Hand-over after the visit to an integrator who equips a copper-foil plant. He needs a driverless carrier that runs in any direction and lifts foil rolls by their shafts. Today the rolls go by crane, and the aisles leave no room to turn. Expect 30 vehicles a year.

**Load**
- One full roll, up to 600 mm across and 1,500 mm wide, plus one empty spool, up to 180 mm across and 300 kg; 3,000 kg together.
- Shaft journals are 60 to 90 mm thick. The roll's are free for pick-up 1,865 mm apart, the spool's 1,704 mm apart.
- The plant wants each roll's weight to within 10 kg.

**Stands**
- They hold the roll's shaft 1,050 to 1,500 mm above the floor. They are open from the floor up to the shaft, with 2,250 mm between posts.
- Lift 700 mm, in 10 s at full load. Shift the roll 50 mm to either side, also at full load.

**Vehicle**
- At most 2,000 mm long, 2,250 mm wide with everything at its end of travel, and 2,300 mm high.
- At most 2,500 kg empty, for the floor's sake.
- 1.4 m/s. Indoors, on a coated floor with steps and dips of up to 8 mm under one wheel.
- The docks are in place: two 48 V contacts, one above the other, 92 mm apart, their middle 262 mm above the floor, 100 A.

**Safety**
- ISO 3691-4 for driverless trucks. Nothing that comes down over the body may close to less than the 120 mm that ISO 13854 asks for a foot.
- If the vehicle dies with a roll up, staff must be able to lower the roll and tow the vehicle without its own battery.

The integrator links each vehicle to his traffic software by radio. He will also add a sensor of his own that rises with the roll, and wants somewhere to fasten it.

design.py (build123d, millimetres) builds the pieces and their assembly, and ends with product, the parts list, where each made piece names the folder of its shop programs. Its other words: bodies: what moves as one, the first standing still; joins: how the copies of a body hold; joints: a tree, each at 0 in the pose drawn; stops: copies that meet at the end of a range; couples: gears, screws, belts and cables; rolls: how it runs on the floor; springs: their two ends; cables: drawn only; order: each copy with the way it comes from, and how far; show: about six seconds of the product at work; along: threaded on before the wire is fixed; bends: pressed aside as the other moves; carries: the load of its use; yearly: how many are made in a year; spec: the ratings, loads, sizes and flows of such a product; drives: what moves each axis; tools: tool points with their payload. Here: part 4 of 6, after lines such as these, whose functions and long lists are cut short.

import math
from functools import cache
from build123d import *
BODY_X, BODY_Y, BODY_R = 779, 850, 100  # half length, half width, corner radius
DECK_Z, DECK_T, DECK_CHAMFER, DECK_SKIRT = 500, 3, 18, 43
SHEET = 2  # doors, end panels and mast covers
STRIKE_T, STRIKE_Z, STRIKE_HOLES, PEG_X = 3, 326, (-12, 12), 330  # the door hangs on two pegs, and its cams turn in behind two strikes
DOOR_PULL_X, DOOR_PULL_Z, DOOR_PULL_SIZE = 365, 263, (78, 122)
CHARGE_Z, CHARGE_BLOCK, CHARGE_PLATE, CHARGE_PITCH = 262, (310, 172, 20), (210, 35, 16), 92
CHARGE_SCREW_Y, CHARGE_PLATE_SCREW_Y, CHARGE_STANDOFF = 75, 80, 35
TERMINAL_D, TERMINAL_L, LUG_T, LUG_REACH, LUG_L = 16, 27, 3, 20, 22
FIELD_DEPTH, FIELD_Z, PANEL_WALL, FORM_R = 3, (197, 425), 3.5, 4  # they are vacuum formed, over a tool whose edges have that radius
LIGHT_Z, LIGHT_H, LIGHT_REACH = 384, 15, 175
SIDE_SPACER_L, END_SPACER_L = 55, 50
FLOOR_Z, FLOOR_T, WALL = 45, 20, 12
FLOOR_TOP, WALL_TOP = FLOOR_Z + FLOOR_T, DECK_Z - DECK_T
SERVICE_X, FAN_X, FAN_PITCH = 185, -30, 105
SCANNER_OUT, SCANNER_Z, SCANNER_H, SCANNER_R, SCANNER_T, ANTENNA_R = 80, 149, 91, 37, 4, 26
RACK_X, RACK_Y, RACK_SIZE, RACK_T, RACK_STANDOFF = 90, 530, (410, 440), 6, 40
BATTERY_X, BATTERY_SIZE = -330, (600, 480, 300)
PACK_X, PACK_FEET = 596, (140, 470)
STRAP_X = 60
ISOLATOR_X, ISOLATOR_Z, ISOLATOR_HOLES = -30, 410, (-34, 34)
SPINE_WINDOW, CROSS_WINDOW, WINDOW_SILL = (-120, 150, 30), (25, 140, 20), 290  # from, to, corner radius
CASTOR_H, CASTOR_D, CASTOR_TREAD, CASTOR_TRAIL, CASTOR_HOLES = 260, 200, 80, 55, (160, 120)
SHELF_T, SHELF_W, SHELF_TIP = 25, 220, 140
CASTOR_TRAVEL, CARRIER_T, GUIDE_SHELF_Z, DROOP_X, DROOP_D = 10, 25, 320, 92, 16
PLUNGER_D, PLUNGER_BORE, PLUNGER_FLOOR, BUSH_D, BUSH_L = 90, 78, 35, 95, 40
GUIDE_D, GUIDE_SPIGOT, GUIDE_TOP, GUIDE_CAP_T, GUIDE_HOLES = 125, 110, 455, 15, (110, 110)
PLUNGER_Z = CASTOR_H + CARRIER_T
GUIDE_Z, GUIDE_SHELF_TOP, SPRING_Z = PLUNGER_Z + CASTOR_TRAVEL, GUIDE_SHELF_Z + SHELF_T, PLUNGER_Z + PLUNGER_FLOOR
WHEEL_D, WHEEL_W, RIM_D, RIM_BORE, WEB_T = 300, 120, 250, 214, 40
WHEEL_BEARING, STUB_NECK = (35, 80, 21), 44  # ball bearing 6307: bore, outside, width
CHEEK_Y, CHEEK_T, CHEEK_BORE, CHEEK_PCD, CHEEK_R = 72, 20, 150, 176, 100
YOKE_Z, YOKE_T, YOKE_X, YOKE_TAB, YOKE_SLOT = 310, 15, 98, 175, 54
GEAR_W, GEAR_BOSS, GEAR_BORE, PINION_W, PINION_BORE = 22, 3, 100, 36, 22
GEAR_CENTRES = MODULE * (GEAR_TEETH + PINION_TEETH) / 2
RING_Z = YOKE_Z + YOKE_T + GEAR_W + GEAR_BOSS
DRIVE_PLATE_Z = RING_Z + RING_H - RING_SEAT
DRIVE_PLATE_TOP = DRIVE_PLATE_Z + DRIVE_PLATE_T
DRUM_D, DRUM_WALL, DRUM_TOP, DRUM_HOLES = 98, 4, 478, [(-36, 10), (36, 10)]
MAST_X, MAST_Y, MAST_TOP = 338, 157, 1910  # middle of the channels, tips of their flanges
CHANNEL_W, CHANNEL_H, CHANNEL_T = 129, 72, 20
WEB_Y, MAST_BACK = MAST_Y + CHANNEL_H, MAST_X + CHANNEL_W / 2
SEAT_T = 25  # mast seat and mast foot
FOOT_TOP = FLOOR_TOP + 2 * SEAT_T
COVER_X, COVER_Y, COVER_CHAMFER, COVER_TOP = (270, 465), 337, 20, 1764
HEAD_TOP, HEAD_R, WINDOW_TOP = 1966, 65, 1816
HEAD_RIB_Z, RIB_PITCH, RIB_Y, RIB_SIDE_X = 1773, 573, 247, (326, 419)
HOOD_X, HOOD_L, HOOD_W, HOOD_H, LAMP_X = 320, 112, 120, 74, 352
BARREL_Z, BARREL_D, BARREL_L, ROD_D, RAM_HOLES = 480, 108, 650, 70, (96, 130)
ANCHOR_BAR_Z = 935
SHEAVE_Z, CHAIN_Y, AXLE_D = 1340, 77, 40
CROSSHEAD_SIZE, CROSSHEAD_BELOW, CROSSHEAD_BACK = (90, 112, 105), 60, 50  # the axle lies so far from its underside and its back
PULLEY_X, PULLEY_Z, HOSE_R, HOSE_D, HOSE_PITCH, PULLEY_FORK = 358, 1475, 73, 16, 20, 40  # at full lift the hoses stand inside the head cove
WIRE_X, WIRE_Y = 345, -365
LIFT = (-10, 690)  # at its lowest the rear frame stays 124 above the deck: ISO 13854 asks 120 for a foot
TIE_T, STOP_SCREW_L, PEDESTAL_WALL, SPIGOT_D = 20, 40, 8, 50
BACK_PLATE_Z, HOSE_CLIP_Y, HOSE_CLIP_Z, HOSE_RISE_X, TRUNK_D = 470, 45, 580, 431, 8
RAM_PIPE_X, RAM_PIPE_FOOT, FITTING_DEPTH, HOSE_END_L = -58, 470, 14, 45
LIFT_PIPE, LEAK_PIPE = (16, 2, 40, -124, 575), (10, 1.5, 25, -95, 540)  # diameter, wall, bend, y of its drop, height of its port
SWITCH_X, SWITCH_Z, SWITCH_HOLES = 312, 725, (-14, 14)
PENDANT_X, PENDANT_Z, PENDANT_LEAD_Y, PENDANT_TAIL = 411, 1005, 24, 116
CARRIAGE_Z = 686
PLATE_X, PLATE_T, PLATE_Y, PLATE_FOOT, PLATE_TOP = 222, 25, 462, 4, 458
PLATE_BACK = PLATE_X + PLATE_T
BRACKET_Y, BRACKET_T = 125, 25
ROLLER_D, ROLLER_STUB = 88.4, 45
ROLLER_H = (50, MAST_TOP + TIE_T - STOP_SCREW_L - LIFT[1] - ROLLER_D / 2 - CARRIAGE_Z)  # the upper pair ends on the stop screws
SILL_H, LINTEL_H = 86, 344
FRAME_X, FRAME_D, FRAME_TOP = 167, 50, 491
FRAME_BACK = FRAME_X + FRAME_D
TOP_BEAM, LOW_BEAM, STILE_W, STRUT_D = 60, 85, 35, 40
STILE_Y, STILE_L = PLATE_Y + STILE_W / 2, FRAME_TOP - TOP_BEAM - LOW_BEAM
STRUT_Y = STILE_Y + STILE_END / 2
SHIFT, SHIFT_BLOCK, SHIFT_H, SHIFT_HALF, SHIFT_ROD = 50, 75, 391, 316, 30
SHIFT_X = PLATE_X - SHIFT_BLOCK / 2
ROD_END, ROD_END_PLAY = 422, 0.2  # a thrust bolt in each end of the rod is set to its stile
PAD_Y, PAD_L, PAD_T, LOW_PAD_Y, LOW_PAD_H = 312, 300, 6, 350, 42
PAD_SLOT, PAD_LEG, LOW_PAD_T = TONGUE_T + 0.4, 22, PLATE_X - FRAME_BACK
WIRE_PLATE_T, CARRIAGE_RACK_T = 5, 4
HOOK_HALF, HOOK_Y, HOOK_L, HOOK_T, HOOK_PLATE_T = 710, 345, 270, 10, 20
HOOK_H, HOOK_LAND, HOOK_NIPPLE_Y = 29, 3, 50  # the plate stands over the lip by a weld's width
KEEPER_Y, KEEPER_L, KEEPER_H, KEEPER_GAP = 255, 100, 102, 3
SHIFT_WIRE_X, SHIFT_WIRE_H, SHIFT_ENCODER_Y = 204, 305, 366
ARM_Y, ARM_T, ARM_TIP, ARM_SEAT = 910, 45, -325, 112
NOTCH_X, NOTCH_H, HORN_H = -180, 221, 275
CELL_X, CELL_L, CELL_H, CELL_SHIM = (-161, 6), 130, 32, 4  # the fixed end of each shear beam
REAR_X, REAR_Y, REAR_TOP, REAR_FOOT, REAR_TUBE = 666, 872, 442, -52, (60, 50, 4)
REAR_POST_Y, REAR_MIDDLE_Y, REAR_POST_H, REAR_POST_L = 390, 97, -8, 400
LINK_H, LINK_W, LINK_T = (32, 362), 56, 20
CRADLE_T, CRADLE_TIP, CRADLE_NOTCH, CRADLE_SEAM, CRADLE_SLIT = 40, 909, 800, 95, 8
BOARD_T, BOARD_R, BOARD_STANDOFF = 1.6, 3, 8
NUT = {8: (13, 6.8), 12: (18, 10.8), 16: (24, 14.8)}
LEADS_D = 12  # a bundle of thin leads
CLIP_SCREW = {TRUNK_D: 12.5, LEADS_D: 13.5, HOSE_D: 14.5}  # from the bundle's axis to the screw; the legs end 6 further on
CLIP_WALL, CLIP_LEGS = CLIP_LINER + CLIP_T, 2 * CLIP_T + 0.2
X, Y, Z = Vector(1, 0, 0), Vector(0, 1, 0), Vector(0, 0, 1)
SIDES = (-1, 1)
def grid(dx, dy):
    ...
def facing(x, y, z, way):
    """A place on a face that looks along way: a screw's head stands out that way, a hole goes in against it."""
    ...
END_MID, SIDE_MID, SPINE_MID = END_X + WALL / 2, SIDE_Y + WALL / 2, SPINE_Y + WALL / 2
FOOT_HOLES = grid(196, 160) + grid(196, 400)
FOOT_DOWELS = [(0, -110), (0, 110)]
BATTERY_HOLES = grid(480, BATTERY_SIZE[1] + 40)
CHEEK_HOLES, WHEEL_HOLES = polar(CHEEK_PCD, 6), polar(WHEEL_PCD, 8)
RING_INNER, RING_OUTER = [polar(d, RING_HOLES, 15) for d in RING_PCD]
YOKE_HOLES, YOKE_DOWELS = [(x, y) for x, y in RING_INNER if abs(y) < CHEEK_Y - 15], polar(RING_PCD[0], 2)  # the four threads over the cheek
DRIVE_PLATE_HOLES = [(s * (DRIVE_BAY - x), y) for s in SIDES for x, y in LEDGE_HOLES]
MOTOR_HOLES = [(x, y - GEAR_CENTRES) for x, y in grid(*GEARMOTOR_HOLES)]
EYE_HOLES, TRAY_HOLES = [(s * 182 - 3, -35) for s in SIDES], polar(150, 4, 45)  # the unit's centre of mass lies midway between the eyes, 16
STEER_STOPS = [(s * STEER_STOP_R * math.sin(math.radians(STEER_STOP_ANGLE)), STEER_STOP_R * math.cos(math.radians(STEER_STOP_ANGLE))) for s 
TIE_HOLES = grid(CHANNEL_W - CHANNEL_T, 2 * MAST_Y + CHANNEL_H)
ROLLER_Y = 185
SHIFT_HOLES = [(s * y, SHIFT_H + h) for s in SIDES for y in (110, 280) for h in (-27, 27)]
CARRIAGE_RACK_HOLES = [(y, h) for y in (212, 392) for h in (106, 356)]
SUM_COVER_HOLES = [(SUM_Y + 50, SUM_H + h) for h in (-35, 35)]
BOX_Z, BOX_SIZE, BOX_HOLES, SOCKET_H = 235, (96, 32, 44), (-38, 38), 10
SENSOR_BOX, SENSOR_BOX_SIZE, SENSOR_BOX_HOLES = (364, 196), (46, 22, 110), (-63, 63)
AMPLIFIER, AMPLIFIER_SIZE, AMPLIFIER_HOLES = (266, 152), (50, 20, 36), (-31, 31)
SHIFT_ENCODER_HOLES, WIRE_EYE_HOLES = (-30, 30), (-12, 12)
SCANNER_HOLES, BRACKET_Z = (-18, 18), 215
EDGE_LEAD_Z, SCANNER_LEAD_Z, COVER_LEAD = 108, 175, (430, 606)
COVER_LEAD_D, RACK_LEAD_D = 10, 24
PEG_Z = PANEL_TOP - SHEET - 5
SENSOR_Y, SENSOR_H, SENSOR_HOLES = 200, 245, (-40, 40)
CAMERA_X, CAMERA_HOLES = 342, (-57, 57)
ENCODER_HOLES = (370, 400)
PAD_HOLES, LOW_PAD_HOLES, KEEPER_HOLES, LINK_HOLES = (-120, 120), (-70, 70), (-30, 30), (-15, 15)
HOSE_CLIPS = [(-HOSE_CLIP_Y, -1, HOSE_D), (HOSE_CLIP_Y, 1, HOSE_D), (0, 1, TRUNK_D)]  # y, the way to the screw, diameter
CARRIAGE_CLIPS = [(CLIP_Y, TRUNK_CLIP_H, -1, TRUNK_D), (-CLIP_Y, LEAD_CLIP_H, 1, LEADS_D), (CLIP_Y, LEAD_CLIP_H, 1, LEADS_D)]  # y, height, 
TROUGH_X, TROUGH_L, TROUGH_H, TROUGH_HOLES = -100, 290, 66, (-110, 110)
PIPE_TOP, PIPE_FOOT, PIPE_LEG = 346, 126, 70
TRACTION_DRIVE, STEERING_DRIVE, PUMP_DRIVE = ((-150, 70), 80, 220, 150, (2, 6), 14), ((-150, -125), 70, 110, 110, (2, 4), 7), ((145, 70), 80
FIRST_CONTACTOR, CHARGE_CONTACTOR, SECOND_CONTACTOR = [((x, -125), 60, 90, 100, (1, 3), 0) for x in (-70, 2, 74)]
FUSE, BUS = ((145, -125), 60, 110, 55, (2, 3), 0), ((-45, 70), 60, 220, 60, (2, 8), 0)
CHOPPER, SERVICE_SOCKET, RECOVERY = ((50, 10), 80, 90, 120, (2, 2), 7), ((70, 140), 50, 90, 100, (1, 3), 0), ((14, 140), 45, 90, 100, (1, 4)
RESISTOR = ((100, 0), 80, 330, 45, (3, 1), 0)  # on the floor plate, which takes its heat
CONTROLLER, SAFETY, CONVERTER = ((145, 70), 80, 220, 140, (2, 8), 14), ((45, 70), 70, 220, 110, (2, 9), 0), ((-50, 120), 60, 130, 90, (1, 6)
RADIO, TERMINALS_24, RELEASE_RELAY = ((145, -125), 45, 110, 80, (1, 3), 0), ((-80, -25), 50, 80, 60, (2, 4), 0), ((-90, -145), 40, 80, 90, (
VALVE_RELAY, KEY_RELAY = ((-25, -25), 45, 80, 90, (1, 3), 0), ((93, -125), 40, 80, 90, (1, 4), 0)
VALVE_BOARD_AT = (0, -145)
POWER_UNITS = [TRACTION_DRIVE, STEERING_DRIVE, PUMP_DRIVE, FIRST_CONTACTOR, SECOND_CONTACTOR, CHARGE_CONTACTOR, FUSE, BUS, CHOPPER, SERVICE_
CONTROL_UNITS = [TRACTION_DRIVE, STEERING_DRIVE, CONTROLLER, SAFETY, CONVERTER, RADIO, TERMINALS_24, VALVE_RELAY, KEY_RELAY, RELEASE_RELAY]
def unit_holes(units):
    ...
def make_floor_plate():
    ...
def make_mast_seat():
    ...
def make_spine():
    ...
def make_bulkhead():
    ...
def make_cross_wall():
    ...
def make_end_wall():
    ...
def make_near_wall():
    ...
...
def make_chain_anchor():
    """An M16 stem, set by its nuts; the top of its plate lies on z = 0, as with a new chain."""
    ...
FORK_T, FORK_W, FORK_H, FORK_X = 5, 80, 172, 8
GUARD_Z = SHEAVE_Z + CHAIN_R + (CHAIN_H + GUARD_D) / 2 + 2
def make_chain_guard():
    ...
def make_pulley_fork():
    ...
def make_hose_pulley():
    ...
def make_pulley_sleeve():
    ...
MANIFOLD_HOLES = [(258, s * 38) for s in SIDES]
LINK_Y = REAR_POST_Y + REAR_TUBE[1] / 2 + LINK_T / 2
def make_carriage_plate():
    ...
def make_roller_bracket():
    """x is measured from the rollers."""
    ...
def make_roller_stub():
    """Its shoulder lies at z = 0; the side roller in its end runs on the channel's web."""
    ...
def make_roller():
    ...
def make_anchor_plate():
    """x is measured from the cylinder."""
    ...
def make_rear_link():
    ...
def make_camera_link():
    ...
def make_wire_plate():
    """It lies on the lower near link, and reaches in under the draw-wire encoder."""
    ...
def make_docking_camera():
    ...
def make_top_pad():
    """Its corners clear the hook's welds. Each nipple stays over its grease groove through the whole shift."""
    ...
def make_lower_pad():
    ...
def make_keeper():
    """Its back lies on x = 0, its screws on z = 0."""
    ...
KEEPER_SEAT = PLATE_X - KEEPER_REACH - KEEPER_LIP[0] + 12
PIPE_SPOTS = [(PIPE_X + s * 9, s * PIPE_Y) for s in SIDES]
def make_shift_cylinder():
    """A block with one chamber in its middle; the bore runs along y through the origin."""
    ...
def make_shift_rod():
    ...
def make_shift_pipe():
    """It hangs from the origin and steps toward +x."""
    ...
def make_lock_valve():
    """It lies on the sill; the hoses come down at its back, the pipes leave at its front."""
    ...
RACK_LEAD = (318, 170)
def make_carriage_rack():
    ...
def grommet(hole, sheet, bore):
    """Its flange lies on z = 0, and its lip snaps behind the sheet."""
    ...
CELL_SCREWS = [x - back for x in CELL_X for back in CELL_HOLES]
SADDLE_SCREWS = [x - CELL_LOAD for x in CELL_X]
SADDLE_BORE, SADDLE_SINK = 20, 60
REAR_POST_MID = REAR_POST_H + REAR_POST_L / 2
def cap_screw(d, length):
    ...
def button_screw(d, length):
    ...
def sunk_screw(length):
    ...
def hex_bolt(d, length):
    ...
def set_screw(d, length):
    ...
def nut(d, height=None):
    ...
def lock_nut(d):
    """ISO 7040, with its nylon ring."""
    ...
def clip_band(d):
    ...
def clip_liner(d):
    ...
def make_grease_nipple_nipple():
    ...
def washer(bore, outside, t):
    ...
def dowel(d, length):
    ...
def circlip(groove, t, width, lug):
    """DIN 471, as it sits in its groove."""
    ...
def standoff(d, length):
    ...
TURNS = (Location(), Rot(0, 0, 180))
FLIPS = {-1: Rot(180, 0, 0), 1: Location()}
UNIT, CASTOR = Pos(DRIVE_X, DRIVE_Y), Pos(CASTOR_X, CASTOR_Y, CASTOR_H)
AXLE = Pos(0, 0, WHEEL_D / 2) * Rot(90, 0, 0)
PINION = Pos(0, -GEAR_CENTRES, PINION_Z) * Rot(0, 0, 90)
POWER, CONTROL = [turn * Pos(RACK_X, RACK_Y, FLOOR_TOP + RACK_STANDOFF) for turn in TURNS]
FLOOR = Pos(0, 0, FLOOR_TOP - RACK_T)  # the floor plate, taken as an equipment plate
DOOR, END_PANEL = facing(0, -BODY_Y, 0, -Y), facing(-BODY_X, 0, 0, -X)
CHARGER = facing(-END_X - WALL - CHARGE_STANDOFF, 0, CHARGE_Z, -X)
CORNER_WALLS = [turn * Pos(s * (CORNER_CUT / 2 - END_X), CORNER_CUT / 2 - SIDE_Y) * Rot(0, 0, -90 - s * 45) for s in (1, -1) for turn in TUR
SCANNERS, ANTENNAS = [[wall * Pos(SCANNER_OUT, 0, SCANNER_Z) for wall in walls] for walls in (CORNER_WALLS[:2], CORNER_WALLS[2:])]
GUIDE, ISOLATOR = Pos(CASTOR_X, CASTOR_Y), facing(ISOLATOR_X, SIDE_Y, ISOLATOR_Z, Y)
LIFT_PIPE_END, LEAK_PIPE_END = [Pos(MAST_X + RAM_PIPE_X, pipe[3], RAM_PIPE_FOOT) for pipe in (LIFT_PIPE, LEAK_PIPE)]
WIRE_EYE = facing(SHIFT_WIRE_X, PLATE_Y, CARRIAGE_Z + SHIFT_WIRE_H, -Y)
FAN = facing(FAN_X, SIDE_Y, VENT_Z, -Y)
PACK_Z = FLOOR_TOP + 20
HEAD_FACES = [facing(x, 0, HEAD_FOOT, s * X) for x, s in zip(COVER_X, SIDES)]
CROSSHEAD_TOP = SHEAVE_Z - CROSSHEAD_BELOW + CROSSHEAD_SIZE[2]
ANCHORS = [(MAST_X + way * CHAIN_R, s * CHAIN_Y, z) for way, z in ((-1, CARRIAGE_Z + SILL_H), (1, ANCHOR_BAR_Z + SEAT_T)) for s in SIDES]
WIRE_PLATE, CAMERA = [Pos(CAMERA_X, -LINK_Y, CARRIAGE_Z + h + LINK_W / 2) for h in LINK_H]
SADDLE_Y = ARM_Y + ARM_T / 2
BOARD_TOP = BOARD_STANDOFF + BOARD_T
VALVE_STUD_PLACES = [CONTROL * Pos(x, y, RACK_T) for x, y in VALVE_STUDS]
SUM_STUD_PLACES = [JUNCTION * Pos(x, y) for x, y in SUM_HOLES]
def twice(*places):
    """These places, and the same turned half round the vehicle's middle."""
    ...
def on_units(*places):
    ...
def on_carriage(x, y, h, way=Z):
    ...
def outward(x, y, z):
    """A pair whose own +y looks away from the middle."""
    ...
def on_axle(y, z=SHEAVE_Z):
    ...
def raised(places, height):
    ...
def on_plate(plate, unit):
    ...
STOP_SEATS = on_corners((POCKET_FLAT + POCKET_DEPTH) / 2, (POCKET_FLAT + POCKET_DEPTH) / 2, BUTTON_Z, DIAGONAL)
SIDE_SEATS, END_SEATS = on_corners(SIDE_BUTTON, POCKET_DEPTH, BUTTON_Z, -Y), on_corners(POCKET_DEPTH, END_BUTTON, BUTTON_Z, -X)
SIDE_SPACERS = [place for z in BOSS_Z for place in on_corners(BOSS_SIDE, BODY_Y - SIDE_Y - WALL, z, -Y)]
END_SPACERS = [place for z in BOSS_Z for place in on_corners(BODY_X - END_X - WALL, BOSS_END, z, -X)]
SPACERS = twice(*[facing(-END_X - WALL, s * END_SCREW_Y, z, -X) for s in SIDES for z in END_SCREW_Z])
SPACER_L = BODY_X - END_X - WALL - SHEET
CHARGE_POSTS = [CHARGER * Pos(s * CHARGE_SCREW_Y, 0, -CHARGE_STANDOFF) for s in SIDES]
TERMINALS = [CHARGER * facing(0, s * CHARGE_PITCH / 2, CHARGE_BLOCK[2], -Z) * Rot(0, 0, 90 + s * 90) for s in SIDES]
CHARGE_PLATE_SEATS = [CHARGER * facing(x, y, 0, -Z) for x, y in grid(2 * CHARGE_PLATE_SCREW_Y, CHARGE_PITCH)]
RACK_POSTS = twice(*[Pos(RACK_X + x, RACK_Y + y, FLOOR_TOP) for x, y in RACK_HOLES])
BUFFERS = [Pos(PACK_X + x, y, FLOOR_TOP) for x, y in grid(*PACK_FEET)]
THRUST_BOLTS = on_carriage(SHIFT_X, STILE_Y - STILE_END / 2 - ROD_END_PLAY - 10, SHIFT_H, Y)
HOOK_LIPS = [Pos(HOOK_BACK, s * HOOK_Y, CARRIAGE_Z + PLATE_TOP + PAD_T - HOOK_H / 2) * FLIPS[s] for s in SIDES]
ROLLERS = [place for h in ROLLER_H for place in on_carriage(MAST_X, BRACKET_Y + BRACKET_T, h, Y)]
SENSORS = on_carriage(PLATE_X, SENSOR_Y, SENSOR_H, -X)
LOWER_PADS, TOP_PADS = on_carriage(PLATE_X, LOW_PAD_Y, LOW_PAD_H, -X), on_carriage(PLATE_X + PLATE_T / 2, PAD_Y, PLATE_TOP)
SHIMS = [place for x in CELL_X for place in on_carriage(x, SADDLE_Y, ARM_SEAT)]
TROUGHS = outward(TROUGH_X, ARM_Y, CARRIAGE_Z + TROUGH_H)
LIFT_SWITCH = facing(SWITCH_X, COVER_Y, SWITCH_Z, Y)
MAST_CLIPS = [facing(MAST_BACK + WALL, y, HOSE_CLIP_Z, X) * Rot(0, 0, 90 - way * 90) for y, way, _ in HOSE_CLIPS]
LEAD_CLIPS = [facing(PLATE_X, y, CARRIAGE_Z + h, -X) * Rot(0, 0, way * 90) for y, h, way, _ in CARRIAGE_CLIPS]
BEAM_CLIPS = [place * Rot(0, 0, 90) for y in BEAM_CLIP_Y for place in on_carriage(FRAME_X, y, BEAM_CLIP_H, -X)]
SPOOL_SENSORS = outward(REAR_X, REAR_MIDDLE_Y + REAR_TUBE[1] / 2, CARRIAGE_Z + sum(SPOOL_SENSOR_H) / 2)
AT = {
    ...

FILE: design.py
    "Door peg": twice(*[DOOR * Pos(s * PEG_X, PEG_Z, -DOOR_REACH) for s in SIDES]),
    "Door pull": twice(*[DOOR * Pos(s * DOOR_PULL_X, DOOR_PULL_Z) for s in SIDES]),
    "Panel spacer": SPACERS,
    "Panel screw, thread lock": raised(SPACERS, SPACER_L + SHEET),
    "Charging post": CHARGE_POSTS,
    "Charging block washer": raised(CHARGE_POSTS, CHARGE_STANDOFF + CHARGE_BLOCK[2]),
    "Charging block screw": raised(CHARGE_POSTS, CHARGE_STANDOFF + CHARGE_BLOCK[2] + 2),
    "Charging plate": [CHARGER * Pos(0, s * CHARGE_PITCH / 2, CHARGE_BLOCK[2]) for s in SIDES],
    "Charging plate washer": CHARGE_PLATE_SEATS,
    "Charging plate screw, thread lock": raised(CHARGE_PLATE_SEATS, 1.6),
    "Terminal sleeve": TERMINALS,
    "Cable lug": raised(TERMINALS, TERMINAL_L),
    "Terminal washer": raised(TERMINALS, TERMINAL_L + LUG_T),
    "Terminal screw": raised(TERMINALS, TERMINAL_L + LUG_T + 1.5),
    "Scanner corner": twice(Pos(-BODY_X, -BODY_Y)),
    "Plain corner": twice(Pos(BODY_X, -BODY_Y)),
    "Side spacer": SIDE_SPACERS,
    "End spacer": END_SPACERS,
    "Corner washer": raised(SIDE_SPACERS, SIDE_SPACER_L + PANEL_WALL) + raised(END_SPACERS, END_SPACER_L + PANEL_WALL),
    "Corner screw": raised(SIDE_SPACERS, SIDE_SPACER_L + PANEL_WALL + 1.6) + raised(END_SPACERS, END_SPACER_L + PANEL_WALL + 1.6),
    "Light strip": [turn * Pos(-s * BODY_X, -BODY_Y, LIGHT_Z + LIGHT_H / 2) * Rot(0, 0, 45 - s * 45) for s in (1, -1) for turn in TURNS],
    "Stop collar": STOP_SEATS,
    "Stop head": STOP_SEATS,
    "Stop contacts": STOP_SEATS,
    "Start button": SIDE_SEATS[1:],
    "Reset button": END_SEATS[1:],
    "Switch contacts": SIDE_SEATS + END_SEATS,
    "Scanner bracket": CORNER_WALLS,
    "Bracket screw, thread lock": [wall * facing(WALL + SCANNER_T, y, BRACKET_Z, X) for wall in CORNER_WALLS for y in SCANNER_HOLES],
    "Scanner": SCANNERS,
    "Scanner window": SCANNERS,
    "Scanner lamp": raised(SCANNERS, 52),
    "Scanner screw, thread lock": [scanner * Pos(0, y, SCANNER_H + SCANNER_T) for scanner in SCANNERS for y in SCANNER_HOLES],
    "Antenna screw, nylon patch": [antenna * Pos(0, y, SCANNER_H + SCANNER_T) for antenna in ANTENNAS for y in SCANNER_HOLES],
    "Antenna": ANTENNAS,
    "Corner box": raised(CORNER_WALLS, BOX_Z),
    "Corner box screw": [wall * facing(-5, 0, BOX_Z + z, -X) for wall in CORNER_WALLS for z in BOX_HOLES],
    # Drive units
    "Drive plate": on_units(Pos(0, 0, DRIVE_PLATE_Z)),
    "Drive plate screw": on_units(*[Pos(x, y, DRIVE_PLATE_TOP) for x, y in DRIVE_PLATE_HOLES]),
    "Steering stop": on_units(*[Pos(x, y, DRIVE_PLATE_Z) for x, y in STEER_STOPS]),
    "Steering stop screw": on_units(*[Pos(x, y, DRIVE_PLATE_TOP) for x, y in STEER_STOPS]),
    "Cable tray": on_units(Pos(0, 0, DRIVE_PLATE_TOP)),
    "Tray screw, thread lock": on_units(*[Pos(x, y, DRIVE_PLATE_TOP + 5) for x, y in TRAY_HOLES]),
    "Cable drum": on_units(Pos(0, 0, YOKE_Z + YOKE_T)),
    "Drum screw, thread lock": on_units(*[Pos(x, y, YOKE_Z + YOKE_T + 5) for x, y in DRUM_HOLES]),
    "Slewing outer ring": on_units(Pos(0, 0, RING_Z)),
    "Slewing inner ring": on_units(Pos(0, 0, RING_Z)),
    "Ring screw": on_units(*[facing(x, y, RING_Z + RING_SINK, -Z) for x, y in RING_OUTER]),
    "Steering gear": on_units(Pos(0, 0, YOKE_Z + YOKE_T)),
    "Steering gearmotor": on_units(Pos(0, -GEAR_CENTRES, DRIVE_PLATE_TOP)),
    "Gearmotor screw": on_units(*[Pos(x, y, DRIVE_PLATE_TOP + 10) for x, y in MOTOR_HOLES]),
    "Steering shaft": on_units(PINION * Pos(0, 0, PINION_W)),
    "Pinion": on_units(PINION),
    "Pinion key": on_units(PINION * Pos(7.5, 0, PINION_W / 2) * Rot(0, 90, 0)),
    "Pinion washer": on_units(PINION * facing(0, 0, 0, -Z)),
    "Pinion screw, thread lock": on_units(PINION * facing(0, 0, -3, -Z)),
    "Yoke top": on_units(Pos(0, 0, YOKE_Z)),
    "Yoke cheek": on_units(*[AXLE * Pos(0, 0, z) for z in (CHEEK_Y, -FLANGE_Z)]),
    "Yoke screw": on_units(*[facing(x, y, YOKE_Z, -Z) for x, y in YOKE_HOLES]),
    "Yoke dowel": on_units(*[Pos(x, y, YOKE_Z + 2) for x, y in YOKE_DOWELS]),
    "Wheel hub": on_units(AXLE),
    "Tyre": on_units(AXLE),
    "Wheel screw": on_units(*[AXLE * facing(x, y, -WHEEL_W / 2, -Z) for x, y in WHEEL_HOLES]),
    "Wheel bearing outer": on_units(AXLE * Pos(0, 0, BEARING_Z)),
    "Wheel bearing inner": on_units(AXLE * Pos(0, 0, BEARING_Z)),
    "Stub axle": on_units(AXLE),
    "Stub screw": on_units(*[AXLE * facing(x, y, -FLANGE_Z - 12, -Z) for x, y in CHEEK_HOLES]),
    "Reducer housing": on_units(AXLE),
    "Reducer output": on_units(AXLE),
    "Traction motor": on_units(AXLE),
    "Traction rotor": on_units(AXLE),
    "Traction brake": on_units(AXLE * Pos(0, 0, MOTOR_Z + MOTOR_L)),
    "Reducer screw": on_units(*[AXLE * Pos(x, y, MOTOR_Z) for x, y in CHEEK_HOLES]),
    "Castor plate": twice(CASTOR),
    "Castor fork": [Pos(place.position) for place in twice(CASTOR)],
    "Castor wheels": [Pos(place.position) * Pos(*CASTOR_AXLE) * Rot(90, 0, 0) for place in twice(CASTOR)],
    "Castor screw": twice(*[CASTOR * Pos(x, y, SHELF_T) for x, y in grid(*CASTOR_HOLES)]),
    "Guide bush": [GUIDE * Pos(0, 0, z) for z in (GUIDE_Z + 1, GUIDE_TOP - 15 - BUSH_L)],
    "Guide screw": [GUIDE * Pos(x, y, GUIDE_TOP + GUIDE_CAP_T) for x, y in grid(*GUIDE_HOLES)],
    "Droop screw, thread lock": [GUIDE * Pos(s * DROOP_X, 0, PLUNGER_Z) for s in SIDES],
    # Supply and controls
    "Isolator screw, thread lock": [ISOLATOR * Pos(x, 0, WALL) for x in ISOLATOR_HOLES],
    "Main contactor": [on_plate(POWER, unit) for unit in (FIRST_CONTACTOR, SECOND_CONTACTOR)],
    "Battery screw, thread lock": [Pos(BATTERY_X + x, y, FLOOR_TOP + 8) for x, y in BATTERY_HOLES],
    "Buffer": BUFFERS,
    "Resistor screw, nylon patch": [Pos(x, y, FLOOR_TOP + 3) for x, y in unit_holes([RESISTOR])],
    "Pack nut": raised(BUFFERS, 26),
    "Rack post": RACK_POSTS,
    "Rack screw": raised(RACK_POSTS, RACK_STANDOFF + RACK_T),
    "Traction drive": [on_plate(plate, TRACTION_DRIVE) for plate in (POWER, CONTROL)],
    "Steering drive": [on_plate(plate, STEERING_DRIVE) for plate in (POWER, CONTROL)],
    "Unit screw, nylon patch": [plate * Pos(x, y, RACK_T + 3) for plate, units in ((POWER, POWER_UNITS), (CONTROL, CONTROL_UNITS)) for x, y in unit_holes(units)],
    "Valve board post": VALVE_STUD_PLACES,
    "Valve board screw": raised(VALVE_STUD_PLACES, BOARD_TOP),
    "Fan": twice(FAN * Pos(0, 0, FAN_GUARD_T)),
    "Fan guard": twice(FAN, FAN * Pos(0, 0, 25 + FAN_GUARD_T)),
    "Fan screw": twice(*[FAN * Pos(x, y, 25 + 2 * FAN_GUARD_T) for x, y in grid(FAN_PITCH, FAN_PITCH)]),
    # Mast
    "Mast dowel": [Pos(MAST_X + x, y, FLOOR_TOP + 5) for x, y in FOOT_DOWELS],
    "Mast screw": [Pos(MAST_X + x, y, FOOT_TOP) for x, y in FOOT_HOLES],
    "Mast channel": [Pos(MAST_X, 0, FOOT_TOP) * turn * Pos(0, -WEB_Y) for turn in TURNS],
    "Lift stop": [Pos(MAST_X, 0, CARRIAGE_Z + ROLLER_H[0] + LIFT[0] - ROLLER_D / 2) * turn * Pos(0, CHANNEL_T - WEB_Y) for turn in TURNS],
    "Tie screw": [Pos(MAST_X + x, y, MAST_TOP + TIE_T) for x, y in TIE_HOLES],
    "Stop screw, thread lock": [Pos(MAST_X, s * ROLLER_Y, MAST_TOP + TIE_T) for s in SIDES],
    "Cover rib": [Pos(MAST_X, s * WEB_Y, z) * FLIPS[s] for s in SIDES for z in (*RIB_Z, HEAD_RIB_Z)],
    "Cover grommet": [facing(COVER_LEAD[0], -COVER_Y, COVER_MID + s * COVER_LEAD[1], -Y) for s in SIDES],
    "Lift switch screw, thread lock": [LIFT_SWITCH * facing(0, y, -SHEET, -Z) for y in SWITCH_HOLES],
    **dict.fromkeys(("Hose clip", "Hose clip liner"), MAST_CLIPS[:2]),
    **dict.fromkeys(("Trunk clip", "Trunk clip liner"), MAST_CLIPS[2:] + LEAD_CLIPS[:1]),
    **dict.fromkeys(("Cable clip", "Cable clip liner"), LEAD_CLIPS[1:] + BEAM_CLIPS),
    "Beam clip screw, thread lock": [clip * Pos(CLIP_SCREW[LEADS_D], 0, CLIP_LEGS) for clip in BEAM_CLIPS],
    "Clip screw, thread lock": [clip * Pos(CLIP_SCREW[d], 0, CLIP_LEGS) for clip, (*_, d) in zip(MAST_CLIPS + LEAD_CLIPS, HOSE_CLIPS + CARRIAGE_CLIPS)],
    "Cover screw, thread lock": [facing(COVER_X[1], s * RIB_Y, z, X) for s in SIDES for z in RIB_Z],
    "Head face": HEAD_FACES,
    "Head corner": [face * Pos(s * (COVER_Y - HEAD_R), HEAD_TOP - HEAD_FOOT - HEAD_R) * Rot(0, 0, 90 - s * 45) for face in HEAD_FACES for s in SIDES],
    "Head screw, thread lock": [face * Pos(s * RIB_Y, HEAD_RIB_Z - HEAD_FOOT) for face in HEAD_FACES for s in SIDES] + [facing(x, COVER_Y, HEAD_RIB_Z, Y) for x in RIB_SIDE_X],
    "Encoder bracket screw, thread lock": [facing(x, -COVER_Y - ENCODER_T, HEAD_RIB_Z, -Y) for x in RIB_SIDE_X],
    "Encoder screw, thread lock": [Pos(x, WIRE_Y, ENCODER_TOP + ENCODER_T) for x in ENCODER_HOLES],
    "Barrel screw": [Pos(MAST_X + x, y, BARREL_Z + 20) for x, y in grid(*RAM_HOLES)],
    "Sheave shim": on_axle(BEARING_Y - 2),
    "Sheave bearing inner": on_axle(BEARING_Y),
    "Sheave bearing outer": on_axle(BEARING_Y),
    "Sheave": on_axle(BEARING_Y),
    "Sheave circlip": on_axle(BEARING_Y + BEARING_W + 0.15),
    "Chain": [Pos(MAST_X, s * CHAIN_Y, SHEAVE_Z) for s in SIDES],
    "Chain guard": on_axle(PULLEY_FORK, GUARD_Z),
    "Fork screw, thread lock": [Pos(MAST_X + x, y, CROSSHEAD_TOP + FORK_T) for x, y in FORK_HOLES],
    "Chain anchor": [Pos(*spot) for spot in ANCHORS],
    "Anchor top nut": [Pos(*spot) for spot in ANCHORS],
    "Anchor nut": [facing(x, y, z - SEAT_T, -Z) for x, y, z in ANCHORS],
    "Anchor lock nut": [facing(x, y, z - SEAT_T - NUT[16][1], -Z) for x, y, z in ANCHORS],
    # Carriage
    "Roller bracket": on_carriage(MAST_X, BRACKET_Y + BRACKET_T / 2, 0),
    "Roller stub": ROLLERS,
    "Roller": ROLLERS,
    "Rear link": [on_carriage(PLATE_BACK, LINK_Y, h)[1] for h in LINK_H],
    "Camera link": [on_carriage(PLATE_BACK, LINK_Y, h)[0] for h in LINK_H],
    "Link screw": [place for h in LINK_H for x in LINK_HOLES for place in on_carriage(REAR_X + x, LINK_Y + LINK_T / 2, h, Y)],
    "Camera screw": [seat * Pos(x, 0, WIRE_PLATE_T) for seat in (WIRE_PLATE, CAMERA) for x in CAMERA_HOLES],
    "Top pad": TOP_PADS,
    "Lower pad": LOWER_PADS,
    "Pad screw, thread lock": [pad * Pos(0, y, PAD_T - 0.5) for pad in TOP_PADS for y in PAD_HOLES] + [pad * Pos(x, 0, LOW_PAD_T - 0.5) for pad in LOWER_PADS for x in LOW_PAD_HOLES],
    "Grease nipple": on_carriage(PLATE_BACK, LOW_PAD_Y, LOW_PAD_H, X),
    "Hook nipple": raised(TOP_PADS, PAD_T + HOOK_PLATE_T) + [lip * facing(0, HOOK_NIPPLE_Y, 0, X) for lip in HOOK_LIPS],
    "Keeper": on_carriage(PLATE_X, KEEPER_Y, KEEPER_H),
    "Keeper screw": [place for y in KEEPER_HOLES for place in on_carriage(KEEPER_SEAT, KEEPER_Y + y, KEEPER_H, -X)],
    "Shift screw": [facing(PLATE_BACK, y, CARRIAGE_Z + h, X) for y, h in SHIFT_HOLES],
    "Shift pipe": [Pos(x, y, CARRIAGE_Z + PIPE_TOP) * Rot(0, 0, -math.copysign(90, y)) for x, y in PIPE_SPOTS],
    "Valve screw": [Pos(x, y, CARRIAGE_Z + SILL_H + 26) for x, y in MANIFOLD_HOLES],
    "Carriage rack screw": [facing(PLATE_BACK + CARRIAGE_RACK_T, y, CARRIAGE_Z + h, X) for y, h in CARRIAGE_RACK_HOLES],
    "Summing board post": SUM_STUD_PLACES,
    "Summing board screw": raised(SUM_STUD_PLACES, BOARD_TOP),
    "Junction screw": [facing(PLATE_BACK - 4, y, CARRIAGE_Z + h, -X) for y, h in SUM_COVER_HOLES],
    "Sensor box screw": [facing(PLATE_BACK - 5, SENSOR_BOX[0], CARRIAGE_Z + SENSOR_BOX[1] + h, -X) for h in SENSOR_BOX_HOLES],
    "Amplifier screw": [facing(PLATE_BACK - 5, AMPLIFIER[0] + y, CARRIAGE_Z + AMPLIFIER[1], -X) for y in AMPLIFIER_HOLES],
    "Shift encoder screw": [facing(PLATE_BACK - 5, SHIFT_ENCODER_Y, CARRIAGE_Z + SHIFT_WIRE_H + h, -X) for h in SHIFT_ENCODER_HOLES],
    "Distance sensor": SENSORS,
    "Sensor window": raised(SENSORS, 36),
    "Sensor screw, thread lock": [sensor * Pos(0, h, 3) for sensor in SENSORS for h in SENSOR_HOLES],
    "Rear stile": outward(REAR_X, REAR_Y - REAR_TUBE[1] / 2, CARRIAGE_Z + (REAR_TOP + REAR_FOOT) / 2),
    "Rear post": outward(REAR_X, REAR_POST_Y, CARRIAGE_Z + REAR_POST_MID),
    "Middle post": outward(REAR_X, REAR_MIDDLE_Y, CARRIAGE_Z + REAR_POST_MID),
    "Cradle": on_carriage(REAR_X + REAR_TUBE[0] / 2, REAR_Y - CRADLE_T / 2, REAR_FOOT),
    "Spool sensor": SPOOL_SENSORS,
    "Spool sensor screw, thread lock": [sensor * facing(0, 4, s * 8, Y) for sensor in SPOOL_SENSORS for s in SIDES],
    # Shift frame
    "Stile": outward(FRAME_X + FRAME_D / 2, STILE_Y, CARRIAGE_Z + LOW_BEAM),
    "Strut": on_carriage(FRAME_BACK, (ARM_Y + STRUT_Y) / 2, FRAME_TOP - 2 * TOP_BEAM),
    "Hook lip": HOOK_LIPS,
    "Thrust bolt": THRUST_BOLTS,
    "Thrust nut": on_carriage(SHIFT_X, ROD_END, SHIFT_H, Y),
    "Wire eye screw, thread lock": [WIRE_EYE * Pos(0, h, 2) for h in WIRE_EYE_HOLES],
    "Gusset": [Pos(FRAME_X, s * ARM_Y, CARRIAGE_Z + WALL / 2) * FLIPS[-s] for s in SIDES],
    "Cell shim": SHIMS,
    "Load cell": raised(SHIMS, CELL_SHIM),
    "Cell bolt": [place for x in CELL_SCREWS for place in on_carriage(x, SADDLE_Y, ARM_SEAT + CELL_SHIM + CELL_H)],
    "Load washer": [place for x in SADDLE_SCREWS for place in on_carriage(x, SADDLE_Y, ARM_SEAT + CELL_SHIM + CELL_H)],
    "Saddle": on_carriage(0, SADDLE_Y, 0),
    "Saddle screw": [place for x in SADDLE_SCREWS for place in on_carriage(x, SADDLE_Y, HORN_H - SADDLE_SINK)],
    "Cable trough": TROUGHS,
    "Trough screw, thread lock": [trough * facing(x, -SHEET, 0, -Y) for trough in TROUGHS for x in TROUGH_HOLES],
}


if __name__ == "__main__":
    assembly = Compound(children=[
        Pos(0, 0, FLOOR_Z) * make_floor_plate(),  # Floor plate-1
        Pos(MAST_X, 0, FLOOR_TOP) * make_mast_seat(),  # Mast seat-1
        *[at * make_spine() for at in AT["Spine"]],  # Spine
        *[at * make_bulkhead() for at in AT["Bulkhead"]],  # Bulkhead
        *[at * make_cross_wall() for at in AT["Cross wall"]],  # Cross wall
        *[at * make_end_wall() for at in AT["End wall"]],  # End wall
        Pos(0, -SIDE_MID) * make_near_wall(),  # Near wall-1
        Pos(0, SIDE_MID) * make_far_wall(),  # Far wall-1
        *[at * make_corner_wall() for at in AT["Corner wall"]],  # Corner wall
        TURNS[1] * CASTOR * make_castor_shelf(),  # Castor shelf-1
        GUIDE * Pos(0, 0, GUIDE_SHELF_Z) * make_guide_shelf(),  # Guide shelf-1
        *[at * make_drive_ledge() for at in AT["Drive ledge"]],  # Drive ledge
        *[at * make_deck_bearer() for at in AT["Deck bearer"]],  # Deck bearer
        Pos(0, 0, WALL_TOP) * make_rear_bearer(),  # Rear bearer-1
        *[at * sunk_screw(20) for at in AT["Rear bearer screw, thread lock"]],  # Rear bearer screw, thread lock
        *[at * edge_trim(SPINE_WINDOW) for at in AT["Spine trim"]],  # Spine trim
        *[at * edge_trim(CROSS_WINDOW) for at in AT["Cross wall trim"]],  # Cross wall trim

        Pos(STRAP_X, 0, FLOOR_Z) * make_earthing_strap(),  # Earthing strap-1
        facing(STRAP_X, 0, FLOOR_Z - 3, -Z) * button_screw(6, 12),  # Strap screw, thread lock-1
        *[at * make_bumper_skirt() for at in AT["Bumper skirt"]],  # Bumper skirt
        *[at * make_edge_bar() for at in AT["Edge bar"]],  # Edge bar
        *[at * make_edge_rail() for at in AT["Edge rail"]],  # Edge rail
        *[at * button_screw(5, 8) for at in AT["Rail screw, thread lock"]],  # Rail screw, thread lock
        *[at * make_safety_edge() for at in AT["Safety edge"]],  # Safety edge
        Pos(0, 0, DECK_Z) * make_front_deck(),  # Front deck-1
        Pos(0, 0, DECK_Z) * make_middle_deck(),  # Middle deck-1
        Pos(0, 0, DECK_Z) * make_near_deck(),  # Near deck-1
        Pos(0, 0, DECK_Z) * make_far_deck(),  # Far deck-1
        *[at * make_deck_corner() for at in AT["Deck corner"]],  # Deck corner
        *[at * make_deck_pull() for at in AT["Deck pull"]],  # Deck pull
        *[at * button_screw(6, 16) for at in AT["Deck screw, thread lock"]],  # Deck screw, thread lock
        *[at * button_screw(6, 25) for at in AT["Bearer screw, thread lock"]],  # Bearer screw, thread lock
        *[at * make_door() for at in AT["Door"]],  # Door
        *[at * make_latch() for at in AT["Latch"]],  # Latch
        *[at * make_latch_lever() for at in AT["Latch lever"]],  # Latch lever
        *[at * make_latch_nut() for at in AT["Latch nut"]],  # Latch nut
        *[at * make_latch_cam() for at in AT["Latch cam"]],  # Latch cam
        *[at * washer(6.4, 12, 1.6) for at in AT["Cam washer"]],  # Cam washer
        *[at * cap_screw(6, 12) for at in AT["Cam screw, thread lock"]],  # Cam screw, thread lock
        *[at * make_latch_strike() for at in AT["Latch strike"]],  # Latch strike
        *[at * cap_screw(6, 12) for at in AT["Strike screw, thread lock"]],  # Strike screw, thread lock
        *[at * standoff(6, SPACER_L) for at in AT["Door peg"]],  # Door peg
        *[at * make_door_pull() for at in AT["Door pull"]],  # Door pull
        END_PANEL * make_front_panel(),  # Front panel-1
        TURNS[1] * END_PANEL * make_rear_panel(),  # Rear panel-1
        *[at * standoff(6, SPACER_L) for at in AT["Panel spacer"]],  # Panel spacer
        *[at * button_screw(6, 12) for at in AT["Panel screw, thread lock"]],  # Panel screw, thread lock
        CHARGER * make_charging_block(),  # Charging block-1
        *[at * standoff(8, CHARGE_STANDOFF) for at in AT["Charging post"]],  # Charging post
        *[at * washer(8.4, 24, 2) for at in AT["Charging block washer"]],  # Charging block washer
        *[at * cap_screw(8, 35) for at in AT["Charging block screw"]],  # Charging block screw
        *[at * make_charging_plate() for at in AT["Charging plate"]],  # Charging plate
        *[at * washer(6.4, 12, 1.6) for at in AT["Charging plate washer"]],  # Charging plate washer
        *[at * cap_screw(6, 30) for at in AT["Charging plate screw, thread lock"]],  # Charging plate screw, thread lock
        *[at * make_terminal_sleeve() for at in AT["Terminal sleeve"]],  # Terminal sleeve
        *[at * make_cable_lug() for at in AT["Cable lug"]],  # Cable lug
        *[at * washer(6.4, 14, 1.5) for at in AT["Terminal washer"]],  # Terminal washer
        *[at * cap_screw(6, 40) for at in AT["Terminal screw"]],  # Terminal screw
        CHARGER * make_dock_sensor(),  # Dock sensor-1
        CHARGER * make_dock_sensor_nut(),  # Dock sensor nut-1
        *[at * make_scanner_corner() for at in AT["Scanner corner"]],  # Scanner corner
        *[at * make_plain_corner() for at in AT["Plain corner"]],  # Plain corner
        *[at * standoff(6, SIDE_SPACER_L) for at in AT["Side spacer"]],  # Side spacer
        *[at * standoff(6, END_SPACER_L) for at in AT["End spacer"]],  # End spacer
        *[at * washer(6.4, 12, 1.6) for at in AT["Corner washer"]],  # Corner washer
        *[at * button_screw(6, 16) for at in AT["Corner screw"]],  # Corner screw
        *[at * make_light_strip() for at in AT["Light strip"]],  # Light strip
        *[at * make_stop_collar() for at in AT["Stop collar"]],  # Stop collar
        *[at * make_stop_head() for at in AT["Stop head"]],  # Stop head
        *[at * make_contact_block() for at in AT["Stop contacts"]],  # Stop contacts
        SIDE_SEATS[0] * make_selector(),  # Selector-1
        END_SEATS[0] * make_key_switch(),  # Key switch-1
        *[at * make_push_button() for at in AT["Start button"]],  # Start button
        *[at * make_push_button() for at in AT["Reset button"]],  # Reset button
        *[at * make_contact_block() for at in AT["Switch contacts"]],  # Switch contacts
        *[at * make_scanner_bracket() for at in AT["Scanner bracket"]],  # Scanner bracket
        *[at * cap_screw(6, 12) for at in AT["Bracket screw, thread lock"]],  # Bracket screw, thread lock
        *[at * make_scanner() for at in AT["Scanner"]],  # Scanner
        *[at * make_scanner_window() for at in AT["Scanner window"]],  # Scanner window
        *[at * make_scanner_lamp() for at in AT["Scanner lamp"]],  # Scanner lamp
        *[at * cap_screw(5, 12) for at in AT["Scanner screw, thread lock"]],  # Scanner screw, thread lock
        *[at * make_antenna() for at in AT["Antenna"]],  # Antenna
        *[at * cap_screw(5, 12) for at in AT["Antenna screw, nylon patch"]],  # Antenna screw, nylon patch
        *[at * make_corner_box() for at in AT["Corner box"]],  # Corner box
        *[at * cap_screw(4, 16) for at in AT["Corner box screw"]],  # Corner box screw
        *[at * make_drive_plate() for at in AT["Drive plate"]],  # Drive plate
        *[at * cap_screw(16, 45) for at in AT["Drive plate screw"]],  # Drive plate screw
        *[at * make_steering_stop() for at in AT["Steering stop"]],  # Steering stop
        *[at * cap_screw(16, 45) for at in AT["Steering stop screw"]],  # Steering stop screw
        *[at * make_cable_tray() for at in AT["Cable tray"]],  # Cable tray
        *[at * cap_screw(5, 16) for at in AT["Tray screw, thread lock"]],  # Tray screw, thread lock
        *[at * make_cable_drum() for at in AT["Cable drum"]],  # Cable drum
        *[at * cap_screw(5, 16) for at in AT["Drum screw, thread lock"]],  # Drum screw, thread lock
        *[at * make_slewing_outer_ring() for at in AT["Slewing outer ring"]],  # Slewing outer ring
        *[at * make_slewing_inner_ring() for at in AT["Slewing inner ring"]],  # Slewing inner ring
        *[at * cap_screw(8, 35) for at in AT["Ring screw"]],  # Ring screw
        *[at * make_steering_gear() for at in AT["Steering gear"]],  # Steering gear
        *[at * make_steering_gearmotor() for at in AT["Steering gearmotor"]],  # Steering gearmotor
        *[at * cap_screw(8, 25) for at in AT["Gearmotor screw"]],  # Gearmotor screw
        *[at * make_steering_shaft() for at in AT["Steering shaft"]],  # Steering shaft
        *[at * make_pinion() for at in AT["Pinion"]],  # Pinion
        *[at * make_key() for at in AT["Pinion key"]],  # Pinion key
        *[at * washer(9, 28, 3) for at in AT["Pinion washer"]],  # Pinion washer
        *[at * cap_screw(8, 20) for at in AT["Pinion screw, thread lock"]],  # Pinion screw, thread lock
        *[at * make_yoke_top() for at in AT["Yoke top"]],  # Yoke top
        *[at * make_yoke_cheek() for at in AT["Yoke cheek"]],  # Yoke cheek
        *[at * cap_screw(8, 60) for at in AT["Yoke screw"]],  # Yoke screw
        *[at * dowel(8, 30) for at in AT["Yoke dowel"]],  # Yoke dowel
        *[at * make_wheel_hub() for at in AT["Wheel hub"]],  # Wheel hub
        *[at * make_tyre() for at in AT["Tyre"]],  # Tyre
        *[at * cap_screw(12, 60) for at in AT["Wheel screw"]],  # Wheel screw
        *[at * bearing_ring(*WHEEL_BEARING, True) for at in AT["Wheel bearing outer"]],  # Wheel bearing outer
        *[at * bearing_ring(*WHEEL_BEARING, False) for at in AT["Wheel bearing inner"]],  # Wheel bearing inner
        *[at * make_stub_axle() for at in AT["Stub axle"]],  # Stub axle
        *[at * cap_screw(10, 30) for at in AT["Stub screw"]],  # Stub screw
        *[at * make_reducer_housing() for at in AT["Reducer housing"]],  # Reducer housing
        *[at * make_reducer_output() for at in AT["Reducer output"]],  # Reducer output
        *[at * make_traction_motor() for at in AT["Traction motor"]],  # Traction motor
        *[at * make_traction_rotor() for at in AT["Traction rotor"]],  # Traction rotor
        *[at * make_traction_brake() for at in AT["Traction brake"]],  # Traction brake
        *[at * cap_screw(10, 30) for at in AT["Reducer screw"]],  # Reducer screw
        *[at * make_castor_plate() for at in AT["Castor plate"]],  # Castor plate
        *[at * make_castor_fork() for at in AT["Castor fork"]],  # Castor fork
        *[at * make_castor_wheels() for at in AT["Castor wheels"]],  # Castor wheels
        *[at * cap_screw(16, 45) for at in AT["Castor screw"]],  # Castor screw
        CASTOR * make_castor_carrier(),  # Castor carrier-1
        GUIDE * Pos(0, 0, PLUNGER_Z) * make_plunger(),  # Plunger-1
        GUIDE * Pos(0, 0, SPRING_Z) * cap_screw(20, 55),  # Plunger screw, thread lock-1
        GUIDE * Pos(0, 0, GUIDE_Z) * make_castor_guide(),  # Castor guide-1
        *[at * make_guide_bush() for at in AT["Guide bush"]],  # Guide bush
        GUIDE * Pos(0, 0, SPRING_Z) * make_castor_spring(),  # Castor spring-1
        GUIDE * Pos(0, 0, GUIDE_TOP) * make_guide_cap(),  # Guide cap-1
        GUIDE * Pos(0, 0, GUIDE_TOP) * make_bump_spring(),  # Bump spring-1
        *[at * cap_screw(12, 160) for at in AT["Guide screw"]],  # Guide screw
        *[at * make_droop_screw() for at in AT["Droop screw, thread lock"]],  # Droop screw, thread lock
        Pos(BATTERY_X, 0, FLOOR_TOP) * make_battery(),  # Battery-1
        *[at * cap_screw(12, 25) for at in AT["Battery screw, thread lock"]],  # Battery screw, thread lock
        ISOLATOR * make_isolator(),  # Isolator-1
        ISOLATOR * make_isolator_knob(),  # Isolator knob-1
        *[at * cap_screw(5, 20) for at in AT["Isolator screw, thread lock"]],  # Isolator screw, thread lock
        Pos(PACK_X, 0, PACK_Z) * make_pump_block(),  # Pump block-1
        facing(PACK_X, -50, PACK_Z + 100, -Y) * make_pump_motor(),  # Pump motor-1
        Pos(PACK_X, 122.5, PACK_Z + 6) * make_oil_tank(),  # Oil tank-1
        *[at * make_buffer() for at in AT["Buffer"]],  # Buffer
        *[at * lock_nut(8) for at in AT["Pack nut"]],  # Pack nut
        POWER * make_power_plate(),  # Power plate-1
        CONTROL * make_control_plate(),  # Control plate-1
        *[at * standoff(6, RACK_STANDOFF) for at in AT["Rack post"]],  # Rack post
        *[at * cap_screw(6, 16) for at in AT["Rack screw"]],  # Rack screw
        *[at * make_unit(TRACTION_DRIVE) for at in AT["Traction drive"]],  # Traction drive
        *[at * make_unit(STEERING_DRIVE) for at in AT["Steering drive"]],  # Steering drive
        on_plate(POWER, PUMP_DRIVE) * make_unit(PUMP_DRIVE),  # Pump drive-1
        *[at * make_unit(FIRST_CONTACTOR) for at in AT["Main contactor"]],  # Main contactor
        on_plate(POWER, CHARGE_CONTACTOR) * make_unit(CHARGE_CONTACTOR),  # Charge contactor-1
        on_plate(POWER, FUSE) * make_unit(FUSE),  # Fuse-1
        on_plate(POWER, BUS) * make_unit(BUS),  # Bus block-1
        on_plate(POWER, CHOPPER) * make_unit(CHOPPER),  # Brake chopper-1
        on_plate(FLOOR, RESISTOR) * make_unit(RESISTOR),  # Brake resistor-1
        *[at * cap_screw(5, 12) for at in AT["Resistor screw, nylon patch"]],  # Resistor screw, nylon patch
        on_plate(POWER, RECOVERY) * make_unit(RECOVERY),  # Recovery switch-1
        on_plate(POWER, SERVICE_SOCKET) * make_unit(SERVICE_SOCKET),  # Service socket-1
        on_plate(CONTROL, CONTROLLER) * make_unit(CONTROLLER),  # Controller-1
        on_plate(CONTROL, SAFETY) * make_unit(SAFETY),  # Safety controller-1
        on_plate(CONTROL, CONVERTER) * make_unit(CONVERTER),  # Converter-1
        on_plate(CONTROL, RADIO) * make_unit(RADIO),  # Radio-1
        on_plate(CONTROL, TERMINALS_24) * make_unit(TERMINALS_24),  # Control terminals-1
        on_plate(CONTROL, RELEASE_RELAY) * make_unit(RELEASE_RELAY),  # Release relay-1
        on_plate(CONTROL, VALVE_RELAY) * make_unit(VALVE_RELAY),  # Valve relay-1
        on_plate(CONTROL, KEY_RELAY) * make_unit(KEY_RELAY),  # Key relay-1
        *[at * cap_screw(5, 10) for at in AT["Unit screw, nylon patch"]],  # Unit screw, nylon patch
        CONTROL * Pos(*VALVE_BOARD_AT, RACK_T + BOARD_STANDOFF) * make_valve_board(),  # Valve board-1
        *[at * standoff(3, BOARD_STANDOFF) for at in AT["Valve board post"]],  # Valve board post
        *[at * cap_screw(3, 6) for at in AT["Valve board screw"]],  # Valve board screw
        *[at * make_fan() for at in AT["Fan"]],  # Fan
        *[at * make_fan_guard() for at in AT["Fan guard"]],  # Fan guard
        *[at * cap_screw(4, 35) for at in AT["Fan screw"]],  # Fan screw
        Pos(MAST_X, 0, FOOT_TOP - SEAT_T) * make_mast_foot(),  # Mast foot-1
        *[at * dowel(16, 40) for at in AT["Mast dowel"]],  # Mast dowel
        *[at * cap_screw(20, 50) for at in AT["Mast screw"]],  # Mast screw
        *[at * make_mast_channel() for at in AT["Mast channel"]],  # Mast channel
        Pos(MAST_BACK, 0, BACK_PLATE_Z) * make_back_plate(),  # Back plate-1
        Pos(MAST_X, 0, ANCHOR_BAR_Z) * make_anchor_bar(),  # Anchor bar-1
        Pos(MAST_X, 0, FOOT_TOP) * make_pedestal(),  # Pedestal-1
        Pos(MAST_X, 0, BARREL_Z) * make_pedestal_cap(),  # Pedestal cap-1
        *[at * make_lift_stop() for at in AT["Lift stop"]],  # Lift stop
        Pos(MAST_X, 0, MAST_TOP) * make_top_tie(),  # Top tie-1
        *[at * cap_screw(10, 35) for at in AT["Tie screw"]],  # Tie screw
        *[at * hex_bolt(16, STOP_SCREW_L) for at in AT["Stop screw, thread lock"]],  # Stop screw, thread lock
        *[at * make_cover_rib() for at in AT["Cover rib"]],  # Cover rib
        Pos(MAST_X, -COVER_Y, COVER_MID) * make_near_side_cover(),  # Near side cover-1
        Pos(MAST_X, COVER_Y, COVER_MID) * make_far_side_cover(),  # Far side cover-1
        LIFT_SWITCH * make_lift_switch(),  # Lift switch-1
        *[at * cap_screw(5, 10) for at in AT["Lift switch screw, thread lock"]],  # Lift switch screw, thread lock
        *[at * clip_band(HOSE_D) for at in AT["Hose clip"]],  # Hose clip
        *[at * clip_liner(HOSE_D) for at in AT["Hose clip liner"]],  # Hose clip liner
        *[at * clip_band(TRUNK_D) for at in AT["Trunk clip"]],  # Trunk clip
        *[at * clip_liner(TRUNK_D) for at in AT["Trunk clip liner"]],  # Trunk clip liner
        *[at * clip_band(LEADS_D) for at in AT["Cable clip"]],  # Cable clip
        *[at * clip_liner(LEADS_D) for at in AT["Cable clip liner"]],  # Cable clip liner
        *[at * cap_screw(5, 10) for at in AT["Clip screw, thread lock"]],  # Clip screw, thread lock
        *[at * cap_screw(5, 10) for at in AT["Beam clip screw, thread lock"]],  # Beam clip screw, thread lock
        *[at * grommet(COVER_LEAD_D, SHEET, 6.4) for at in AT["Cover grommet"]],  # Cover grommet
        *[at * button_screw(6, 12) for at in AT["Cover screw, thread lock"]],  # Cover screw, thread lock
        *[at * make_head_face() for at in AT["Head face"]],  # Head face
        Pos(MAST_X, 0, HEAD_FOOT) * make_head_band(),  # Head band-1
        *[at * make_head_corner() for at in AT["Head corner"]],  # Head corner
        *[at * button_screw(6, 12) for at in AT["Head screw, thread lock"]],  # Head screw, thread lock
        Pos(HOOD_X, 0, HEAD_TOP) * make_lamp_hood(),  # Lamp hood-1
        Pos(LAMP_X, 0, HEAD_TOP) * make_warning_lamp(),  # Warning lamp-1
        Pos(LAMP_X, 0, HEAD_TOP - SHEET) * make_lamp_nut(),  # Lamp nut-1
        Pos(MAST_X, -COVER_Y, ENCODER_TOP) * make_encoder_bracket(),  # Encoder bracket-1
        *[at * button_screw(6, 16) for at in AT["Encoder bracket screw, thread lock"]],  # Encoder bracket screw, thread lock
        Pos(WIRE_X, WIRE_Y, ENCODER_TOP) * make_wire_encoder(),  # Wire encoder-1
        *[at * cap_screw(4, 10) for at in AT["Encoder screw, thread lock"]],  # Encoder screw, thread lock
        Pos(PENDANT_X, -COVER_Y, PENDANT_Z) * make_pendant(),  # Pendant-1
        Pos(MAST_X, 0, BARREL_Z) * make_lift_barrel(),  # Lift barrel-1
        Pos(MAST_X, 0, ROD_TOP) * make_lift_rod(),  # Lift rod-1
        *[at * cap_screw(12, 40) for at in AT["Barrel screw"]],  # Barrel screw
        Pos(MAST_X + RAM_PIPE_X, VALVE_FACE, LIFT_PIPE[4]) * make_lift_pipe(),  # Lift pipe-1
        Pos(MAST_X + RAM_PIPE_X, VALVE_FACE, LEAK_PIPE[4]) * make_leak_pipe(),  # Leak pipe-1
        LIFT_PIPE_END * hose_end(LIFT_PIPE[0]),  # Lift hose end-1
        LEAK_PIPE_END * hose_end(LEAK_PIPE[0]),  # Leak hose end-1
        Pos(MAST_X, 0, SHEAVE_Z) * make_crosshead(),  # Crosshead-1
        facing(MAST_X + CROSSHEAD_BACK, 0, ROD_TOP + 12, X) * set_screw(10, 25),  # Rod set screw, thread lock-1
        facing(MAST_X, 0, SHEAVE_Z, Y) * make_sheave_axle(),  # Sheave axle-1
        *[at * washer(AXLE_D, 50, 2) for at in AT["Sheave shim"]],  # Sheave shim
        *[at * bearing_ring(AXLE_D, BEARING_D, BEARING_W, False) for at in AT["Sheave bearing inner"]],  # Sheave bearing inner
        *[at * bearing_ring(AXLE_D, BEARING_D, BEARING_W, True) for at in AT["Sheave bearing outer"]],  # Sheave bearing outer
        *[at * make_sheave() for at in AT["Sheave"]],  # Sheave
        *[at * circlip(37.5, 1.75, 4.4, 6) for at in AT["Sheave circlip"]],  # Sheave circlip
        *[at * make_chain() for at in AT["Chain"]],  # Chain
        *[at * make_chain_guard() for at in AT["Chain guard"]],  # Chain guard
        Pos(MAST_X, 0, CROSSHEAD_TOP) * make_pulley_fork(),  # Pulley fork-1
        *[at * cap_screw(8, 16) for at in AT["Fork screw, thread lock"]],  # Fork screw, thread lock
        facing(PULLEY_X, 0, PULLEY_Z, Y) * make_hose_pulley(),  # Hose pulley-1
        facing(PULLEY_X, 0, PULLEY_Z, Y) * make_pulley_sleeve(),  # Pulley sleeve-1
        facing(PULLEY_X, -PULLEY_FORK, PULLEY_Z, -Y) * cap_screw(16, 110),  # Pulley screw-1
        facing(PULLEY_X, PULLEY_FORK, PULLEY_Z, Y) * lock_nut(16),  # Pulley nut-1
        *[at * make_chain_anchor() for at in AT["Chain anchor"]],  # Chain anchor
        *[at * nut(16, THIN_NUT) for at in AT["Anchor top nut"]],  # Anchor top nut
        *[at * nut(16) for at in AT["Anchor nut"]],  # Anchor nut
        *[at * nut(16, THIN_NUT) for at in AT["Anchor lock nut"]],  # Anchor lock nut
        Pos(PLATE_X, 0, CARRIAGE_Z) * make_carriage_plate(),  # Carriage plate-1
        *[at * make_roller_bracket() for at in AT["Roller bracket"]],  # Roller bracket
        *[at * make_roller_stub() for at in AT["Roller stub"]],  # Roller stub
        *[at * make_roller() for at in AT["Roller"]],  # Roller
        Pos(MAST_X, 0, CARRIAGE_Z + SILL_H) * make_anchor_plate(),  # Anchor plate-1
        *[at * make_rear_link() for at in AT["Rear link"]],  # Rear link
        *[at * make_camera_link() for at in AT["Camera link"]],  # Camera link
        *[at * cap_screw(12, 40) for at in AT["Link screw"]],  # Link screw
        WIRE_PLATE * make_wire_plate(),  # Wire plate-1
        CAMERA * make_docking_camera(),  # Docking camera-1
        *[at * cap_screw(6, 16) for at in AT["Camera screw"]],  # Camera screw
        *[at * make_top_pad() for at in AT["Top pad"]],  # Top pad
        *[at * make_lower_pad() for at in AT["Lower pad"]],  # Lower pad
        *[at * sunk_screw(16) for at in AT["Pad screw, thread lock"]],  # Pad screw, thread lock
        *[at * make_grease_nipple_nipple() for at in AT["Grease nipple"]],  # Grease nipple
        *[at * make_grease_nipple_nipple() for at in AT["Hook nipple"]],  # Hook nipple
        *[at * make_keeper() for at in AT["Keeper"]],  # Keeper
        *[at * cap_screw(10, 80) for at in AT["Keeper screw"]],  # Keeper screw
        Pos(SHIFT_X, 0, CARRIAGE_Z + SHIFT_H) * make_shift_cylinder(),  # Shift cylinder-1
        facing(SHIFT_X, 0, CARRIAGE_Z + SHIFT_H, Y) * make_shift_rod(),  # Shift rod-1
        *[at * hex_bolt(16, 40) for at in AT["Thrust bolt"]],  # Thrust bolt
        *[at * nut(16, THIN_NUT) for at in AT["Thrust nut"]],  # Thrust nut
        *[at * cap_screw(10, 40) for at in AT["Shift screw"]],  # Shift screw
        *[at * make_shift_pipe() for at in AT["Shift pipe"]],  # Shift pipe
        Pos(0, 0, CARRIAGE_Z + SILL_H) * make_lock_valve(),  # Lock valve-1
        *[at * cap_screw(8, 45) for at in AT["Valve screw"]],  # Valve screw
        Pos(PLATE_BACK, 0, CARRIAGE_Z) * make_carriage_rack(),  # Carriage rack-1
        facing(PLATE_BACK + CARRIAGE_RACK_T, RACK_LEAD[0], CARRIAGE_Z + RACK_LEAD[1], X) * grommet(RACK_LEAD_D, CARRIAGE_RACK_T, 18),  # Rack grommet-1
        *[at * cap_screw(5, 12) for at in AT["Carriage rack screw"]],  # Carriage rack screw
